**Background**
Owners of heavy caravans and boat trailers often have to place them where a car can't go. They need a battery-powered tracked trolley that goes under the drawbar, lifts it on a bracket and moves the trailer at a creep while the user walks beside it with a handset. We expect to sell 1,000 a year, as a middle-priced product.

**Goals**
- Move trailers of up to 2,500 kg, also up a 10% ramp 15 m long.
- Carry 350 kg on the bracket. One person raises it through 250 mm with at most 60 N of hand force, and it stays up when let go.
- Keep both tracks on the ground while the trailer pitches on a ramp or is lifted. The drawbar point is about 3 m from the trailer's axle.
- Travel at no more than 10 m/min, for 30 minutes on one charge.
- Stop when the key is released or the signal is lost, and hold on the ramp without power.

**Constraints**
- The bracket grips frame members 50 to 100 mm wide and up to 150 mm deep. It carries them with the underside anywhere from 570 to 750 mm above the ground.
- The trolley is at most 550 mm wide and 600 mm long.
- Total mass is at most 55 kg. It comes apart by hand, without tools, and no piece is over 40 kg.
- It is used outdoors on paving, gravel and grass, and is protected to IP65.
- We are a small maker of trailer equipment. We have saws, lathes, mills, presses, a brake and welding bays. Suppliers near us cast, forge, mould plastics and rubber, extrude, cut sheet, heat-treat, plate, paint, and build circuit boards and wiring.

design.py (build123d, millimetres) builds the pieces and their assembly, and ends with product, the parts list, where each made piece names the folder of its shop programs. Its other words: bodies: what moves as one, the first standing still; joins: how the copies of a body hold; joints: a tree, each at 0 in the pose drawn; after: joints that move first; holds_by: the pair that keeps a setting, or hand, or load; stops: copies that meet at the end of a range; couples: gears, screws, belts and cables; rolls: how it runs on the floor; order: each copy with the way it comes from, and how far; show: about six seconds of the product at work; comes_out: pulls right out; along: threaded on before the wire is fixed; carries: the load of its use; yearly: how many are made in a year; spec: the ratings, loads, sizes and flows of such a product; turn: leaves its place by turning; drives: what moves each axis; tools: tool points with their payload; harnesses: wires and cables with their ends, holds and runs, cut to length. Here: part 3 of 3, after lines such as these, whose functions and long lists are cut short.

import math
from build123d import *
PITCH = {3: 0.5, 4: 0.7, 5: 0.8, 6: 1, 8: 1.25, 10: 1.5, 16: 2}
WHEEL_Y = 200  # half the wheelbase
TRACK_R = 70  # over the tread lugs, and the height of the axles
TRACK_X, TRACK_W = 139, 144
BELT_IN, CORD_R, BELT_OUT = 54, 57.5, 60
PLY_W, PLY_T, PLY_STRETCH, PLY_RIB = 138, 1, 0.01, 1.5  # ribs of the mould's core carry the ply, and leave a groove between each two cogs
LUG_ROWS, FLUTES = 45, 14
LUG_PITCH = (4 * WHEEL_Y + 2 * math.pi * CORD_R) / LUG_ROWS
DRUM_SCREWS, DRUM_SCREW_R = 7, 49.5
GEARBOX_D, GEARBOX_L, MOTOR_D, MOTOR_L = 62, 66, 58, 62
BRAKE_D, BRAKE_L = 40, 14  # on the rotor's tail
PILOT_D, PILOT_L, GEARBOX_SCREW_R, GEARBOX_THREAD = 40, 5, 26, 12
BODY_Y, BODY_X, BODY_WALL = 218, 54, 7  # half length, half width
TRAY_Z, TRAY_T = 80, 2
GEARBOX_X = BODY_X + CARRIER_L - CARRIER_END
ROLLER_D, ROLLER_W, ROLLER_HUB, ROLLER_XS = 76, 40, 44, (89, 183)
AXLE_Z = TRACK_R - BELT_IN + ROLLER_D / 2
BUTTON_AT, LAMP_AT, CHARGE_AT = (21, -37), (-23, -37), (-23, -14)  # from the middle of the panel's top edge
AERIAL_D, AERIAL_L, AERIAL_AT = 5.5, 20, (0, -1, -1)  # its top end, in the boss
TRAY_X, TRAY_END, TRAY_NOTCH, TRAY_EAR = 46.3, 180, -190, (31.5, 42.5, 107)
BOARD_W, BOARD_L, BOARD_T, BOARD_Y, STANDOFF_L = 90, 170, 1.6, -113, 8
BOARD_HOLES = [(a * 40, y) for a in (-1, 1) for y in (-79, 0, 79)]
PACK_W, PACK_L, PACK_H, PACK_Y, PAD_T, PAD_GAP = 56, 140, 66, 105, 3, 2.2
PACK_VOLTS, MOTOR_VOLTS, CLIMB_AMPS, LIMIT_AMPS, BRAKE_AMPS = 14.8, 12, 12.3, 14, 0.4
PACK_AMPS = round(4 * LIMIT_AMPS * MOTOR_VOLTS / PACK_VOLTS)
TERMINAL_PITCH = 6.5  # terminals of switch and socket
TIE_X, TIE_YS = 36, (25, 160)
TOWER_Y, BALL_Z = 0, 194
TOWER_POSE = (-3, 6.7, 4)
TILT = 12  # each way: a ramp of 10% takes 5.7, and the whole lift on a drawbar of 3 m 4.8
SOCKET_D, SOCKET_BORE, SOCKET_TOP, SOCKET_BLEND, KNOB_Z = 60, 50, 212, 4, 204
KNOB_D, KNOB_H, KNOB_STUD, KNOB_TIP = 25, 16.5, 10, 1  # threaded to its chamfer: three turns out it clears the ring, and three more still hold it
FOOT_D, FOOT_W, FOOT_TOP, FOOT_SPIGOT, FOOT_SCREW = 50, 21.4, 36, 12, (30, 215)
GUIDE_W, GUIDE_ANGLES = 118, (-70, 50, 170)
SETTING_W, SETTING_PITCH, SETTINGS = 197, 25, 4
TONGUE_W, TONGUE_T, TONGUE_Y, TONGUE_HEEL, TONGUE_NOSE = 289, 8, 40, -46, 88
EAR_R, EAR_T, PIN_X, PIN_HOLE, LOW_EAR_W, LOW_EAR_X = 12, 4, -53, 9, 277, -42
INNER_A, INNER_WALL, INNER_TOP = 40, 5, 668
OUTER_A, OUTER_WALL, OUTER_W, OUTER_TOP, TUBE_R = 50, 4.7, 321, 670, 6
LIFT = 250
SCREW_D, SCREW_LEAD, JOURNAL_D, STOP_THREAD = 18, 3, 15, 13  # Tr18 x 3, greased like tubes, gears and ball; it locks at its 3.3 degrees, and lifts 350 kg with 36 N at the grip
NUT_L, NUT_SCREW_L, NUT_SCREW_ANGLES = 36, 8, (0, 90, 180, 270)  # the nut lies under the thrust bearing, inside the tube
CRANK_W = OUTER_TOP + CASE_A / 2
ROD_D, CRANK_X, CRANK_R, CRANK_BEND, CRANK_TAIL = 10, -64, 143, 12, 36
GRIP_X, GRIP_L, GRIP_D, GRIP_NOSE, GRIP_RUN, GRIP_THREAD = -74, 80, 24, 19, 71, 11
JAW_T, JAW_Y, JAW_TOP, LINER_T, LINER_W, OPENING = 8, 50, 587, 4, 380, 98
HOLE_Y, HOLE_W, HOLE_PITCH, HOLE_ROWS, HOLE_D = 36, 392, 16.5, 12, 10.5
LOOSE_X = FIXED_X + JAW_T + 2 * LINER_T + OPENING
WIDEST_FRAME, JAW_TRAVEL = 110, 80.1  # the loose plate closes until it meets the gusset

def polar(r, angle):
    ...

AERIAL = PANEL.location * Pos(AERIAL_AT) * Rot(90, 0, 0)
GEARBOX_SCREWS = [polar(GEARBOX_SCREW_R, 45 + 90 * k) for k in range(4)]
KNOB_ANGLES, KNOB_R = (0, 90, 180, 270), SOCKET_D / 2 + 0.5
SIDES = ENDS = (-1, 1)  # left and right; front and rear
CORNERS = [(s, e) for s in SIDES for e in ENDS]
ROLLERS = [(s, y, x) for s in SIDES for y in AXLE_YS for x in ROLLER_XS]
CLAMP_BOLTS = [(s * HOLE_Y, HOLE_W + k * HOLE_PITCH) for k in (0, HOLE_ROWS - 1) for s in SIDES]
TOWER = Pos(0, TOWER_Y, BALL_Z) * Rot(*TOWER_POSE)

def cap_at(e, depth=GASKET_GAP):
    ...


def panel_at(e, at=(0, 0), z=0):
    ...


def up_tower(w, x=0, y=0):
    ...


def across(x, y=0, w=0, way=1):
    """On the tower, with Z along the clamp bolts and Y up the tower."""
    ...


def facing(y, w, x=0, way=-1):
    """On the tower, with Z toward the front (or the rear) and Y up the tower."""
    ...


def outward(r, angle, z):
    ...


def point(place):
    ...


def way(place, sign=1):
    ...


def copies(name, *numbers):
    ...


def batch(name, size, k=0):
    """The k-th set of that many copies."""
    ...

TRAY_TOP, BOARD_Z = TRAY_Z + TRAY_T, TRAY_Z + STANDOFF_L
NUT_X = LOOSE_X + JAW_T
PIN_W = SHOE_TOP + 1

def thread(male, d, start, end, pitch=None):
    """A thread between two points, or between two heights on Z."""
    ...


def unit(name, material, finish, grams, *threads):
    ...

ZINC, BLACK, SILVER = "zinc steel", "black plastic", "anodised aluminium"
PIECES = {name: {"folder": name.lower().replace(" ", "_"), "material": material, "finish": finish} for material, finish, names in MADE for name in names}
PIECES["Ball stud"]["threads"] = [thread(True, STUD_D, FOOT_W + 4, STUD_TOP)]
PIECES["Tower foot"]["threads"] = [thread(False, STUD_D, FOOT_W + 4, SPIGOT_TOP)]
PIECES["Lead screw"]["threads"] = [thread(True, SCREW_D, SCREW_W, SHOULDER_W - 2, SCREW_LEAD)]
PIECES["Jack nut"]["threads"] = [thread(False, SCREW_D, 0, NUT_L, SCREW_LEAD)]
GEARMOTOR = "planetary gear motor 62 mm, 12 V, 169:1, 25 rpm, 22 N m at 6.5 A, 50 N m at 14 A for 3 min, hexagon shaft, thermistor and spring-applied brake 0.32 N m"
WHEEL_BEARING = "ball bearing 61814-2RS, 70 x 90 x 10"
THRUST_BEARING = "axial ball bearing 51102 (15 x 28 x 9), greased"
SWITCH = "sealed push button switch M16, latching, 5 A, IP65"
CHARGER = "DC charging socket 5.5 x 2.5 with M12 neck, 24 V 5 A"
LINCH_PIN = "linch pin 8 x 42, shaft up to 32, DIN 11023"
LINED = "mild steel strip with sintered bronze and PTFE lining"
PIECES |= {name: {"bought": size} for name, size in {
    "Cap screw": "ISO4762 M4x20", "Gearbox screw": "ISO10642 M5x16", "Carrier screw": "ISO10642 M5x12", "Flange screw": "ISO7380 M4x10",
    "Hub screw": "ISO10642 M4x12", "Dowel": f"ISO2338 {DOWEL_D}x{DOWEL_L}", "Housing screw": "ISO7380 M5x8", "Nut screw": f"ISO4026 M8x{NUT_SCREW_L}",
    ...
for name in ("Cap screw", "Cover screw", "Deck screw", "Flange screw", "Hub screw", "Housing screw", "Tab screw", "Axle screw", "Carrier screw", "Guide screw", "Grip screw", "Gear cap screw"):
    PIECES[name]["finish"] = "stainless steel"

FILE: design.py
PIECES |= {
    "Gearmotor": unit(GEARMOTOR, "steel", "blackened steel", 2050, *[thread(False, 5, (*at, 0), (*at, -GEARBOX_THREAD)) for at in GEARBOX_SCREWS]),
    "Gearmotor shaft": unit(GEARMOTOR, "steel", "ground steel", 110),
    "Wheel bearing inner ring": unit(WHEEL_BEARING, "bearing steel 100Cr6", "ground steel", 65),
    "Wheel bearing outer ring": unit(WHEEL_BEARING, "bearing steel 100Cr6", "ground steel", 75),
    "Thrust bearing shaft washer": unit(THRUST_BEARING, "bearing steel 100Cr6", "ground steel", 15),
    "Thrust bearing housing washer": unit(THRUST_BEARING, "bearing steel 100Cr6", "ground steel", 9),
    "Circlip": unit("shaft circlip DIN 471 70 x 2.5, groove 67 x 2.65", "spring steel", "blackened spring steel", 22) | {"flexible": True},
    "Stub bush": unit("flanged composite bush 30 x 34 x 16, flange 42", LINED, "tin-plated steel", 31),
    "Crank bush": unit("flanged composite bush 10 x 12 x 7, flange 18", LINED, "tin-plated steel", 3),
    "Spring pin": unit("spring pin DIN 1481 4 x 20", "spring steel", "oiled spring steel", 1.2),
    "Cord ply": unit(f"endless woven nylon belt carcass {LUG_ROWS * LUG_PITCH / (1 + PLY_STRETCH):.0f} x {PLY_W} x {PLY_T}, dipped for rubber, 125 N/mm", "nylon fabric", "black rubber", 150),
    "Grip washer": unit("large or penny washer ISO7093 M5, 15 x 1, zinc steel", "mild steel", ZINC, 1.2),
    "Cap sleeve": unit("spacer sleeve 5 x 3.2 x 40, brass", "brass", "brass", 3.9),
    "Linch pin": unit(LINCH_PIN, "mild steel", ZINC, 24),
    "Linch ring": unit(LINCH_PIN, "spring steel", ZINC, 10),
    "Knob": unit("knurled knob 25 with steel stud M10 x 10, flat point", "steel stud in PA6", BLACK, 17, thread(True, 10, 0, -KNOB_STUD)),
    "Battery": unit("lithium-ion battery pack 14.8 V 10 Ah, 50 A, with its own protection board against overcurrent, overcharge and heat", "lithium-ion cells in a sleeve", "blue plastic", 1050),
    "Power switch": unit(SWITCH, "stainless steel 304", "stainless steel", 15, thread(True, 16, 0, -16, 1)),
    "Power button": unit(SWITCH, "stainless steel 304", "stainless steel", 2),
    "Switch nut": unit(SWITCH, "nickel brass", "nickel", 2.8, thread(False, 16, 0, 3, 1)),
    "Charge socket": unit(CHARGER, "pa6, glass-filled", BLACK, 2.6, thread(True, 12, 0, -14, 1)),
    "Socket nut": unit(CHARGER, "brass, nickel-plated", "nickel", 2.1, thread(False, 12, 0, 4.3, 1)),
    "Aerial": unit("helical antenna 433 MHz, 5.5 x 20, with coax lead and U.FL plug", "copper wire in a sleeve", BLACK, 1.5),
    "Vent": unit("self-adhesive pressure vent 12.7, ePTFE membrane on a polyester backing, IP67", "polyester", "white plastic", 0.05),
    "Dust cap": unit("sealing cap for a DC barrel socket", "silicone", "black rubber", 1.5),
}

WHEELS = [f"{a} {b} wheel" for a in ("left", "right") for b in ("front", "rear")]
ROLLER_NAMES = [f"roller {k + 1}" for k in range(len(ROLLERS))]
RISE, SINK, RIGHT, LEFT, FORE, AFT = (way(place, sign) for place in (TOWER, across(0), facing(0, 0)) for sign in (1, -1))
ABOVE, BELOW, FRONT, REAR = [0, 0, 1], [0, 0, -1], [0, -1, 0], [0, 1, 0]
KNOBS, CLAMP_NUTS = ([f"{name} {k + 1}" for k in range(4)] for name in ("knob", "clamp nut"))
BOLT_OUT, NUT_OFF, KNOB_OUT, RING_UP, PIN_OUT, SHOE_OFF = 70, 360 * 56, 360 * 7, 80, 50, 135
CRANK_TURNS = LIFT / SCREW_LEAD
JAW_RANGE = [OPENING - WIDEST_FRAME, JAW_TRAVEL]
CLAMP_NUT_RANGE = [360 * mm / PITCH[10] for mm in JAW_RANGE]
PAYLOAD = 350
# The ball stands over the middle of the wheelbase, so either end lifts only at 4.0 kN, above the motors' 3.5 kN.
NOSE_LOAD, PULL, HAND = round(9.8 * PAYLOAD), 2900, 150


def tilt_range(pose, other):
    half = math.sqrt(TILT**2 - other**2)
    return [pose - half, pose + half]


def put(names, source=None, travel=30):
    return {"put": [names] if isinstance(names, str) else names, **({"from": source, "travel": travel} if source else {})}


def group(name, *steps):
    return {"group": name, "steps": list(steps)}


def drive_steps(k):
    """A gearmotor goes into its carrier, the carrier onto the wall, and the drum over it."""
    out, back = ([sign * CORNERS[k][0], 0, 0] for sign in (1, -1))
    one = lambda name: f"{name}-{k + 1}"
    bearing = lambda n: [f"Wheel bearing {part} ring-{2 * k + n}" for part in ("inner", "outer")]
    return [
        group(one("lid"), put(one("Carrier lid")), put(one("Lid seal"), out)),
        group(one("motor"), put(one("Motor carrier")), put(one("Gearbox seal"), back, 150), put([one("Gearmotor"), one("Gearmotor shaft")], back, 190), put(batch("Gearbox screw", 4, k), out),
              put(one("@lid"), back)),
        put(one("Wall seal"), out), put(one("@motor"), out, 60), put(batch("Carrier screw", 5, k), out),
        group(one("drum"), put(one("Wheel drum")), put(bearing(1), back), put(bearing(2), out, 40), put(one("Inner flange"), back), put(batch("Flange screw", DRUM_SCREWS, k), back),
              put(batch("Dowel", 2, k), out)),
        put(one("@drum"), out, 180), put(one("Circlip"), out, 45),
        group(one("hub"), put(one("Drive hub")), put(one("Outer flange"), out)), group(one("bush"), put(one("Bush housing")), put(one("Stub bush"), back)),
    ]


def side_steps(k):
    """Rollers, track, outer flanges, bar and cover of one side."""
    out, back = [SIDES[k], 0, 0], [-SIDES[k], 0, 0]
    rollers = batch("Road roller", 6, k)
    return [
        *drive_steps(2 * k), *drive_steps(2 * k + 1),
        group(f"track-{k + 1}", put(f"Cord ply-{k + 1}"), {"put": [f"Track-{k + 1}"], "in_place": "wound"}),  # raw rubber is wrapped round the ply, and cured with it
        put(batch("Short spacer", 3, 2 * k), out, 170), put(rollers[::2], out, 160), put(batch("Long spacer", 3, k), out, 120), put(f"@track-{k + 1}", out, 170),
        put(rollers[1::2], out, 70), put(batch("Short spacer", 3, 2 * k + 1), out),
        *[step for n in (2 * k, 2 * k + 1) for step in (put(f"@hub-{n + 1}", out, 40), put(batch("Hub screw", DRUM_SCREWS, n), out))],
        group(f"bar-{k + 1}", put(f"Outer bar-{k + 1}"), put(batch("Guide tab", 2, k), back), put(batch("Tab screw", 4, k), back)),
        put(f"@bar-{k + 1}", out), put(batch("Axle screw", 3, k), out),
        *[step for n in (2 * k, 2 * k + 1) for step in (put(f"@bush-{n + 1}", out), put(batch("Housing screw", 4, n), out))],
        put(f"Side cover-{k + 1}", out), put(batch("Cover screw", 4, k), out),
    ]


FACE_OUT, FACE_IN, TAIL_OUT, TAIL_IN = (way(panel_at(e), sign) for e in ENDS for sign in (1, -1))
ORDER = [
    put("Body-1"),
    group("socket", put("Base plate-1"), put("Socket-1", ABOVE)), put("@socket", FRONT, 290), put("Deck key-1", ABOVE, 60), put(batch("Deck screw", 4), ABOVE),
    put(batch("Roller axle", 3), [1, 0, 0], 280), *side_steps(0), *side_steps(1),
    group("tray", put("Tray-1"), put(batch("Standoff", len(BOARD_HOLES)), BELOW), put("Controller-1", ABOVE), put(batch("Board screw", len(BOARD_HOLES)), ABOVE),
          put("Battery pad-1", ABOVE), put("Battery-1", ABOVE), put("Battery strap-1", ABOVE, 80), put(batch("Strap screw", 2), ABOVE), put(batch("Strap nut", 2), BELOW)),
    put("@tray", FRONT, 410), put(batch("Tray screw", 2), FRONT),
    group("front cap", put("End cap-1"), put("Front panel-1", FACE_OUT), put(["Power switch-1", "Power button-1"], FACE_OUT, 50), put("Switch nut-1", FACE_IN, 45), put("Lamp-1", FACE_IN, 45),
          put("Aerial-1", REAR, 40)),
    group("rear cap", put("End cap-2"), put("Rear panel-1", TAIL_OUT), put("Charge socket-1", TAIL_OUT), put("Socket nut-1", TAIL_IN, 40), put("Dust cap-1", TAIL_OUT),
          put("Vent-1", TAIL_IN, 45)),
    put("Cap gasket-2", REAR), put("@rear cap", REAR), put(batch("Cap screw", 4, 1), REAR, 45),
    put("Cap gasket-1", FRONT), put("@front cap", FRONT), put(batch("Cap screw", 4), FRONT, 45),
    group("upper tower", put("Upper tube-1"), put("Tower ear-1", LEFT), put("Tongue-1", RISE)),
    group("ball", put("Ball stud-1"), put("Ball ring-1", RISE, 50)),
    group("tower", put("Tower foot-1"), put("Lower tube-1", RISE), put("Guide sleeve-1", RISE, 100), put("@ball", SINK), put("Set screw-1", way(TOWER * outward(1, FOOT_SCREW[1], 0))),
          put("@upper tower", RISE, 110), *[put(f"Guide screw-{k + 1}", way(TOWER * outward(1, a, 0))) for k, a in enumerate(GUIDE_ANGLES)],
          put("Height bolt-1", AFT, 75), put("Height nut-1", FORE)),
    put("Ball cup-1", ABOVE, 50), put("@tower", ABOVE, 45), *[put(f"Knob-{k + 1}", [*polar(1, a), 0], 12) for k, a in enumerate(KNOB_ANGLES)],
    group("jack head", put("Outer tube-1"), put("Gear housing-1", RISE), put("Fixed plate-1", RIGHT), put("Lower arm-1", RIGHT), put("Gusset-1", RIGHT),
          *[{"put": [f"Crank bush-{k + 1}"], "path": [[15 * v for v in inward], [60 * v for v in FORE]]} for k, inward in enumerate((RIGHT, LEFT))]),
    group("jaw", put("Loose plate-1"), put("Liner-2", LEFT)),
    group("bracket", put("Shoe-1"), put("Shoe end-1", LEFT), put("Shoe ear-1", LEFT), put("Sole plate-1", RISE), put("Inner tube-1", RISE), put("Jack nut-1", RISE, 70),
          *[put(f"Nut screw-{k + 1}", way(TOWER * outward(1, a, 0))) for k, a in enumerate(NUT_SCREW_ANGLES)], put("Lead screw-1", RISE, 320),
          put("Stop washer-1", SINK, 100), put("Stop screw-1", SINK, 110), put("Thrust washer-1", RISE, 50), put(["Thrust bearing shaft washer-1", "Thrust bearing housing washer-1"], RISE, 50),
          put("Bearing plate-1", RISE, 40), put("@jack head", RISE, 400),
          *[{"put": [f"Mitre gear-{k + 1}"], "path": [[lift * v for v in RISE], [60 * v for v in FORE]]} for k, lift in enumerate((16, 9))],
          put("Crank-1", LEFT, 80), put(batch("Spring pin", 3), FORE, 50), put("Grip-1", LEFT, 80), put("Grip washer-1", LEFT), put("Grip screw-1", LEFT),
          group("gear cap", put("Rear gear cap-1"), put("Cap insert-1", FORE)), put("@gear cap", AFT), put("Cap sleeve-1", FORE, 50), put("Front gear cap-1", FORE), put("Gear cap screw-1", FORE, 60),
          put("Liner-1", RIGHT), put("@jaw", RIGHT, 60), put(batch("Clamp washer", 4), LEFT, 60), put(batch("Clamp bolt", 4), LEFT, 200), put(batch("Clamp washer", 4, 1), RIGHT),
          put(batch("Clamp nut", 4), RIGHT)),
    put("@bracket", RIGHT, 140), put(["Linch pin-1", "Linch ring-1"], RISE, 50),  # its ring comes in folded up, and snaps down over the ears
]

WELDS = [("Base plate", "Socket"), ("Tower foot", "Lower tube"), ("Lower tube", "Guide sleeve"), ("Upper tube", "Tongue"), ("Upper tube", "Tower ear"), ("Shoe", "Shoe end"),
         ("Shoe end", "Shoe ear"), ("Shoe", "Sole plate"), ("Sole plate", "Inner tube"), ("Outer tube", "Gear housing"), ("Outer tube", "Fixed plate"), ("Fixed plate", "Lower arm"),
         ("Gusset", "Lower arm"), ("Gusset", "Fixed plate")]  # MIG fillets, with preheat and a second tempering on 42CrMo4; plated afterwards


def travel(mm):
    """The crawler runs ahead: wheels and rollers turn with the tracks."""
    return {"roll": mm, **dict.fromkeys(WHEELS[::2], math.degrees(mm / CORD_R)), **dict.fromkeys(ROLLER_NAMES, math.degrees(2 * mm / ROLLER_D))}


LOOM_Z, INLINE_AT = TRAY_TOP + 4.5, (32, TRAY_END + 22, TRAY_TOP + 7)


def motor_nets(s, e):
    """The nets on the eight pins of a motor's plug; the outer columns carry the motor, on two pins each."""
    track = "LR"[s > 0]
    motor = track + "FR"[e > 0]
    return [f"{motor}_RED", f"{track}_BRAKE", f"{motor}_HEAT", f"{motor}_BLACK", f"{motor}_RED", f"{track}_BRAKE_LOW", "GND", f"{motor}_BLACK"]


def on_board(number, **more):
    return {"board": "Controller-1", "ref": f"J{number}", **more}


def motor_wires(s, e, start, end):
    red, black = ((f"AWG18 {colour} silicone", CLIMB_AMPS / 2) for colour in ("red", "black"))
    row = [red, ("AWG24 blue silicone", BRAKE_AMPS), ("AWG24 white silicone", 0.01), black]
    return [[net, f"{start}.{pin}", f"{end}.{pin}", *wire] for pin, (net, wire) in enumerate(zip(motor_nets(s, e), 2 * row), 1)]


def inline_plug(s, out, mate):
    return {"by": "Mini-Fit 2x4", "at": [s * INLINE_AT[0], *INLINE_AT[1:]], "out": out, "row": [1, 0, 0], "mates": mate}


def motor_lead(k):
    """A gearmotor's own lead comes through the wall, and is plugged in the body's mouth: in front to the board, at the rear to the tray's loom."""
    s, e = CORNERS[k]
    plug = on_board(k + 2) if e < 0 else inline_plug(s, REAR, f"Tray loom {k // 2 + 1}.motor")
    x, y = s * (GEARBOX_X - GEARBOX_L - MOTOR_L - BRAKE_L), e * WHEEL_Y
    pins = {str(pin): [x, y + u, TRACK_R + v] for n, pin in enumerate((1, 2, 5, 6, 4, 3, 8, 7)) for u, v in [polar(2.8, 45 * n)]}
    bow = [[s * 36, y, TRACK_R], [s * 20, e * (BODY_Y - 2), TRACK_R - 4], [s * 22, e * (BODY_Y + 14), TRAY_Z]]
    return {"name": f"Motor lead {k + 1}", "after": f"@motor-{k + 1}",
            "ends": {"motor": {"on": f"Gearmotor-{k + 1}", "by": "lead", "at": [x, y, TRACK_R], "out": [-s, 0, 0], "pins": pins},
                     "plug": plug | {"after": "@tray", "fitted_in_place": True, "keyed": "each lead reaches only the socket of its own side"}},
            "runs": [["motor", 105, *bow, "plug"]], "wires": motor_wires(s, e, "motor", "plug")}


def tray_loom(k):
    """Runs beside the battery to a rear motor; the left one carries the charging pair as well."""
    s = SIDES[k]
    loom = {"name": f"Tray loom {k + 1}", "after": "Strap screw-2",
            "ends": {"board": on_board(2 * k + 3), "motor": inline_plug(s, FRONT, f"Motor lead {2 * k + 2}.plug")},
            "holds": {f"tie{n + 1}": {"tie": "Tray-1", "at": [s * TIE_X, y, LOOM_Z], "along": REAR} for n, y in enumerate(TIE_YS)},
            "runs": [["board", 48, "tie1", 140, [s * (TIE_X + 1), PACK_Y, LOOM_Z + 4], "tie2", 33, "motor"]], "wires": motor_wires(s, 1, "board", "motor")}
    if s < 0:
        loom["ends"] |= {"inlet": on_board(7), "socket": {"on": "Charge socket-1", "by": "spade 2.8", "at": point(panel_at(1, CHARGE_AT, -13)), "out": TAIL_IN, "row": [1, 0, 0], "pitch": TERMINAL_PITCH}}
        loom["holds"]["relay"] = {"by": "tape", "on": "Controller-1", "at": [-18, BOARD_Y + 25, BOARD_Z + 21], "along": REAR}
        loom["runs"] += [["inlet", 45, "relay", 122, [-26, -10, 108], "tie1"], ["tie2", 130, [-30, 172, 96], [-22, 185, 110], [-10, 185, 135], "socket"]]
        loom["wires"] += [["CHARGE", "inlet.1", "socket.1", "AWG20 red", 3], ["GND", "inlet.2", "socket.2", "AWG20 black", 3]]
    return loom


BATTERY_LEAD = {
    "name": "Battery lead", "after": "Strap screw-2",
    "ends": {"pack": {"on": "Battery-1", "by": "lead", "at": [0, PACK_Y - PACK_L / 2, TRAY_TOP + PACK_H - 12], "out": FRONT, "row": [1, 0, 0], "pitch": 11}, "plug": on_board(1)},
    "runs": [["pack", 82, "plug"]],
    "wires": [["GND", "pack.1", "plug.1", "AWG8 black silicone", PACK_AMPS], ["PACK", "pack.2", "plug.2", "AWG8 red silicone", PACK_AMPS]]}
PANEL_LOOM = {
    "name": "Panel loom", "after": "Strap screw-2",
    "ends": {"plug": on_board(6),
             "switch": {"on": "Power switch-1", "by": "spade 2.8", "at": point(panel_at(-1, BUTTON_AT, -29)), "out": FACE_IN, "row": [1, 0, 0], "pitch": TERMINAL_PITCH},
             "lamp": {"on": "Lamp-1", "by": "Dupont 2", "at": point(panel_at(-1, LAMP_AT, -4)), "out": FACE_IN, "row": [1, 0, 0]}},
    "holds": {"fork": {"at": [0, -182, 130], "along": FRONT}},
    "runs": [["plug", 90, [0, -150, 116], [0, -145, 130], "fork"], ["fork", 45, "switch"], ["fork", 64, "lamp"]],
    "wires": [["LED", "plug.1", "lamp.1", "AWG24 green", 0.01], ["GND", "plug.2", "lamp.2", "AWG24 black", 0.01], ["SWITCH", "plug.3", "switch.1", "AWG24 red", 0.15],
              ["ON", "plug.4", "switch.2", "AWG24 yellow", 0.15]]}

AERIAL_LEAD = {
    "name": "Aerial lead", "after": "Strap screw-2",
    "ends": {"plug": on_board(8, exit=[1, 0, 0]), "aerial": {"on": "Aerial-1", "by": "lead", "at": point(cap_at(-1) * AERIAL * Pos(0, -AERIAL_D / 2, AERIAL_L - 3)), "out": FACE_IN}},
    "runs": [["plug", 145, [16, -168, 100], [12, -160, 120], [8, -185, 143], "aerial"]],
    "cables": [{"kind": "coax", "d": 1.13, "from": "plug", "to": "aerial"}]}

product = {
    "name": "Tracked trailer mover with lift bracket",
    "yearly": 1000,
    "pieces": PIECES,
    "bodies": {
        "chassis": ["Body-1"],
        **{name: [*[f"{piece}-{k + 1}" for piece in ("Wheel drum", "Inner flange", "Outer flange", "Drive hub", "Gearmotor shaft")], *batch("Wheel bearing outer ring", 2, k),
                  *batch("Flange screw", DRUM_SCREWS, k), *batch("Hub screw", DRUM_SCREWS, k), *batch("Dowel", 2, k)] for k, name in enumerate(WHEELS)},
        **{name: [f"Road roller-{k + 1}"] for k, name in enumerate(ROLLER_NAMES)},
        "button": ["Power button-1"],
        **{name: [f"Knob-{k + 1}"] for k, name in enumerate(KNOBS)},
        "lower tower": ["Ball stud-1", "Tower foot-1", "Set screw-1", "Lower tube-1", "Guide sleeve-1"],
        "height bolt": ["Height bolt-1"],
        "height nut": ["Height nut-1"],
        "upper tower": ["Upper tube-1", "Tongue-1", "Tower ear-1", *batch("Guide screw", 3)],
        "linch pin": ["Linch pin-1"],
        "linch ring": ["Linch ring-1"],
        "jack foot": ["Shoe-1", "Shoe end-1", "Shoe ear-1", "Sole plate-1", "Inner tube-1", "Jack nut-1", *batch("Nut screw", 4)],
        "jack head": ["Outer tube-1", "Gear housing-1", "Bearing plate-1", "Thrust bearing housing washer-1", *batch("Crank bush", 2), "Front gear cap-1", "Rear gear cap-1",
                      "Cap insert-1", "Cap sleeve-1", "Gear cap screw-1", "Fixed plate-1", "Lower arm-1", "Gusset-1", "Liner-1", *batch("Clamp bolt", 4), *batch("Clamp washer", 4)],
        "jaw": ["Loose plate-1", "Liner-2", *batch("Clamp washer", 4, 1)],
        **{name: [f"Clamp nut-{k + 1}"] for k, name in enumerate(CLAMP_NUTS)},
        "lead screw": ["Lead screw-1", "Stop washer-1", "Stop screw-1", "Thrust washer-1", "Thrust bearing shaft washer-1", "Mitre gear-1", "Spring pin-1"],
        "crank": ["Crank-1", "Mitre gear-2", *copies("Spring pin", 2, 3), "Grip washer-1", "Grip screw-1"],
        "grip": ["Grip-1"],
    },
    "joins": [
        *[[f"{a}-1", f"{b}-1", "weld"] for a, b in WELDS],
        *[[f"Drive hub-{k}", f"Outer flange-{k}", "weld"] for k in range(1, 5)],
        *[[f"Wheel bearing outer ring-{k + 1}", f"Wheel drum-{k // 2 + 1}", "press"] for k in range(8)],
        *[[f"Dowel-{k + 1}", f"Wheel drum-{k // 2 + 1}", "press"] for k in range(8)],
        *[[f"Track-{k}", f"Cord ply-{k}", "overmould"] for k in (1, 2)],
        *[[bolt, "Liner-1", "press"] for bolt in batch("Clamp bolt", 4)],  # pushed through the rubber by hand, in any row of holes; a spanner holds the head
        ["Thrust bearing shaft washer-1", "Lead screw-1", "press"],  # a light k6 fit that the load keeps on its shoulder
        *[[f"Stub bush-{k}", f"Bush housing-{k}", "press"] for k in range(1, 5)],
        *[[bush, "Gear housing-1", "press"] for bush in batch("Crank bush", 2)],
        *[[standoff, "Tray-1", "press"] for standoff in batch("Standoff", len(BOARD_HOLES))],
        ["Spring pin-1", "Mitre gear-1", "press"], ["Spring pin-1", "Lead screw-1", "press"], ["Spring pin-2", "Crank-1", "press"], ["Spring pin-3", "Mitre gear-2", "press"],
        ["Spring pin-3", "Crank-1", "press"], ["Dust cap-1", "Charge socket-1", "press"],
        ["Cap insert-1", "Rear gear cap-1", "press"],  # its knurl is melted in
        *[[axle, "Body-1", "glue"] for axle in batch("Roller axle", 3)],  # retaining compound, which also seals the walls
        ["Front panel-1", "End cap-1", "glue"], ["Rear panel-1", "End cap-2", "glue"], ["Lamp-1", "Front panel-1", "glue"], ["Aerial-1", "End cap-1", "glue"],
        ["Vent-1", "Rear panel-1", "glue"],
        ["Battery pad-1", "Tray-1", "glue"], ["Battery pad-1", "Battery-1", "glue"],  # the pad is adhesive on both faces, and is renewed with the pack
        ["Liner-1", "Fixed plate-1", "glue"], ["Liner-2", "Loose plate-1", "glue"],
    ],
    "joints": [
        *[{"name": name, "type": "hinge", "on": "chassis", "moves": name, "at": [s * TRACK_X, e * WHEEL_Y, TRACK_R], "axis": [1, 0, 0]} for name, (s, e) in zip(WHEELS, CORNERS)],
        *[{"name": name, "type": "hinge", "on": "chassis", "moves": name, "at": [s * x, y, AXLE_Z], "axis": [1, 0, 0]} for name, (s, y, x) in zip(ROLLER_NAMES, ROLLERS)],
        {"name": "button", "type": "slide", "on": "chassis", "moves": "button", "at": point(panel_at(-1, BUTTON_AT)), "axis": FACE_IN, "range": [0, 2.5]},
        *[{"name": name, "type": "screw", "on": "chassis", "moves": name, "at": point(Pos(0, TOWER_Y) * outward(KNOB_R, a, KNOB_Z)), "axis": [*polar(1, a), 0], "pitch": PITCH[10],
           "range": [0, KNOB_OUT], "comes_out": True} for name, a in zip(KNOBS, KNOB_ANGLES)],
        # The tower turns without end, tilts in every direction, and lifts out with its ring once the knobs are backed out.
        {"name": "tower", "type": "ball", "on": "chassis", "moves": "lower tower", "at": point(TOWER), "axis": RISE, "holds_by": ["Ball ring-1", "Ball stud-1"],
         "range": {"tilt": tilt_range(*TOWER_POSE[:2]), "lean": tilt_range(*TOWER_POSE[1::-1]), "turn": [-180, 180]}},
        {"name": "height bolt", "type": "slide", "on": "lower tower", "moves": "height bolt", "at": point(up_tower(SETTING_W)), "axis": AFT, "range": [0, BOLT_OUT], "comes_out": True,
         "after": {"height nut": NUT_OFF}, "holds_by": ["Height bolt-1", "Height nut-1"]},
        {"name": "height nut", "type": "screw", "on": "height bolt", "moves": "height nut", "at": point(up_tower(SETTING_W)), "axis": FORE, "pitch": PITCH[10], "range": [0, NUT_OFF], "comes_out": True},
        {"name": "tower setting", "type": "slide", "on": "lower tower", "moves": "upper tower", "at": point(up_tower(SETTING_W)), "axis": RISE, "range": [-(SETTINGS - 1) * SETTING_PITCH, 0],
         "after": {"height nut": NUT_OFF, "height bolt": BOLT_OUT}, "holds_by": ["Height bolt-1", "Upper tube-1"]},
        {"name": "linch pin", "type": "slide", "on": "upper tower", "moves": "linch pin", "at": point(up_tower(PIN_W, PIN_X)), "axis": RISE, "range": [0, PIN_OUT], "comes_out": True,
         "after": {"linch ring": RING_UP}, "holds_by": "hand"},  # only while it is drawn; when it is home, its sprung ring closes under the ears
        {"name": "linch ring", "type": "hinge", "on": "linch pin", "moves": "linch ring", "at": point(up_tower(PIN_W + 5, PIN_X)), "axis": AFT, "range": [0, RING_UP],
         "holds_by": ["Linch ring-1", "Linch pin-1"]},
        {"name": "coupling", "type": "slide", "on": "upper tower", "moves": "jack foot", "at": point(up_tower(TONGUE_W)), "axis": RIGHT, "range": [0, SHOE_OFF], "comes_out": True,
         "after": {"linch ring": RING_UP, "linch pin": PIN_OUT}, "holds_by": ["Linch pin-1", "Shoe ear-1"]},
        {"name": "jack", "type": "slide", "on": "jack foot", "moves": "jack head", "at": point(up_tower(INNER_TOP)), "axis": RISE, "range": [0, LIFT]},
        {"name": "lead screw", "type": "hinge", "on": "jack head", "moves": "lead screw", "at": point(up_tower(OUTER_TOP)), "axis": RISE},
        {"name": "crank", "type": "hinge", "on": "jack head", "moves": "crank", "at": point(up_tower(CRANK_W)), "axis": LEFT, "range": [0, 360 * CRANK_TURNS]},
        {"name": "grip", "type": "hinge", "on": "crank", "moves": "grip", "at": point(up_tower(CRANK_W - CRANK_R, GRIP_X - GRIP_RUN / 2)), "axis": LEFT},
        {"name": "jaw", "type": "slide", "on": "jack head", "moves": "jaw", "at": point(up_tower(HOLE_W, LOOSE_X)), "axis": LEFT, "range": JAW_RANGE,
         "after": dict.fromkeys(CLAMP_NUTS, CLAMP_NUT_RANGE[0]), "holds_by": ["Liner-2", "Clamp bolt-1"]},  # while it is empty; on a drawbar the four nuts draw it tight
        *[{"name": name, "type": "screw", "on": "jack head", "moves": name, "at": point(up_tower(w, NUT_X, y)), "axis": LEFT, "pitch": PITCH[10],
           "range": CLAMP_NUT_RANGE, "after": {"jaw": JAW_TRAVEL}} for name, (y, w) in zip(CLAMP_NUTS, CLAMP_BOLTS)],
    ],
    "stops": [
        {"joint": "coupling", "at": 0, "between": ["Shoe end-1", "Tongue-1"]},
        {"joint": "jack", "at": 0, "between": ["Fixed plate-1", "Shoe-1"]},
        {"joint": "jack", "at": LIFT, "between": ["Stop washer-1", "Jack nut-1"]},
        {"joint": "tower setting", "at": 0, "between": ["Guide screw-1", "Guide sleeve-1"]},
        {"joint": "tower setting", "at": -(SETTINGS - 1) * SETTING_PITCH, "between": ["Upper tube-1", "Tower foot-1"]},
        {"joint": "jaw", "at": JAW_TRAVEL, "between": ["Loose plate-1", "Gusset-1"]},
    ],
    "couples": [
        {"follows": "lead screw", "drive": "crank", "ratio": 1, "between": ["Mitre gear-1", "Mitre gear-2"]},
        {"follows": "jack", "drive": "lead screw", "ratio": SCREW_LEAD / 360, "between": ["Jack nut-1", "Lead screw-1"]},
        *[{"follows": WHEELS[2 * k + 1], "drive": WHEELS[2 * k], "between": batch("Wheel drum", 2, k)[::-1], "belt": f"Track-{k + 1}"} for k in range(2)],
    ],
    "rolls": {"along": [0, -1, 0], "wheels": []},  # it runs on its tracks, which go round with the wheels and steer it by their difference
    # 25 rpm on the cord's radius is 9 m/min; 4 x 50 N m pull 3.5 kN, and 2500 kg on a slope of 10% ask 2.9 kN.
    # On the level (0.5 kN) they run under their rating, and the controller holds them to 25 rpm by their voltage and current. Each brake holds 169 x 0.32 = 54 N m without power, against the slope's 35.
    "drives": [{"joint": name, "by": [f"Gearmotor-{k + 1}", f"Gearmotor shaft-{k + 1}"], "rated": 22, "peak": 50, "speed": 150, "brake": True} for k, name in enumerate(WHEELS)],
    "tools": [{"on": "Fixed plate-1", "at": point(up_tower((LINER_W + JAW_TOP) / 2, LOOSE_X - LINER_T - OPENING / 2)), "payload_kg": PAYLOAD}],
    # PACK, 14.8 V: battery lead, XT90. The bridges chop it to the motors' 12 V, so it gives 40 A on the climb and 45 A at their limit.
    # L_VM and R_VM: each through a 30 A fuse and a relay (23 A) to the two H-bridges and, through 1.5 A, the two brakes of its track.
    # The brake switches chop it too, to the 12 V of the brakes' coils.
    # Each motor has its own bridge, current sense (limit 14 A) and 15 A fuse; its lead, and at the rear the tray's loom, carry motor, brake and thermistor.
    # ON, 14.8 V, 0.15 A: through 1 A and the latching power switch (panel loom) to the relays' coils and the 3.3 V regulator (25 mA: controller, receiver, lamp).
    # That switch also stops the trolley, but the red stop button that this circuit needs is still missing. Opened, the switch drops both relays and all brakes whatever the controller does. The brakes also close when a handset key
    # is let go, its signal (aerial lead) is lost, or a fuse or the pack's protection opens. CHARGE, 3 A: left tray loom, through 5 A and a diode to PACK.
    # Downhill the motors charge the pack; from 17 V the bridges short them instead, and at 17.5 V a trip resets the controller, which closes the brakes.
    "harnesses": [*map(motor_lead, range(4)), *map(tray_loom, range(2)), BATTERY_LEAD, PANEL_LOOM, AERIAL_LEAD],
    "order": ORDER,
    "show": [{"move": {"tower.tilt": TOWER_POSE[0], "tower.lean": TOWER_POSE[1]}, "seconds": 0.6}, {"move": {"crank": 360 * 45}, "seconds": 2.2, "steady": True},
             {"move": travel(300), "seconds": 2}, {"move": {"tower.turn": 60}, "seconds": 1}, {"move": travel(100), "seconds": 1.4}],
    "carries": [{"on": ["Fixed plate-1"], "newtons": NOSE_LOAD}],  # the drawbar is clamped between both liners, and keeps the tower upright
    "spec": {"grams": 49300, "size": [475, 540, None], "volts": 14.8, "watts": 296, "ip": 65, "run_hours": 0.5,
             "work": [{"drive": "crank", "by": "arm", "out": "jack", "travel": LIFT, "newtons": NOSE_LOAD}],
             "loads": [{"on": "Socket-1", "newtons": PULL, "way": REAR, "at": point(TOWER)}, {"on": "Socket-1", "newtons": PULL, "way": FRONT, "at": point(TOWER)},
                       {"joint": "crank", "newtons": HAND}]},
}
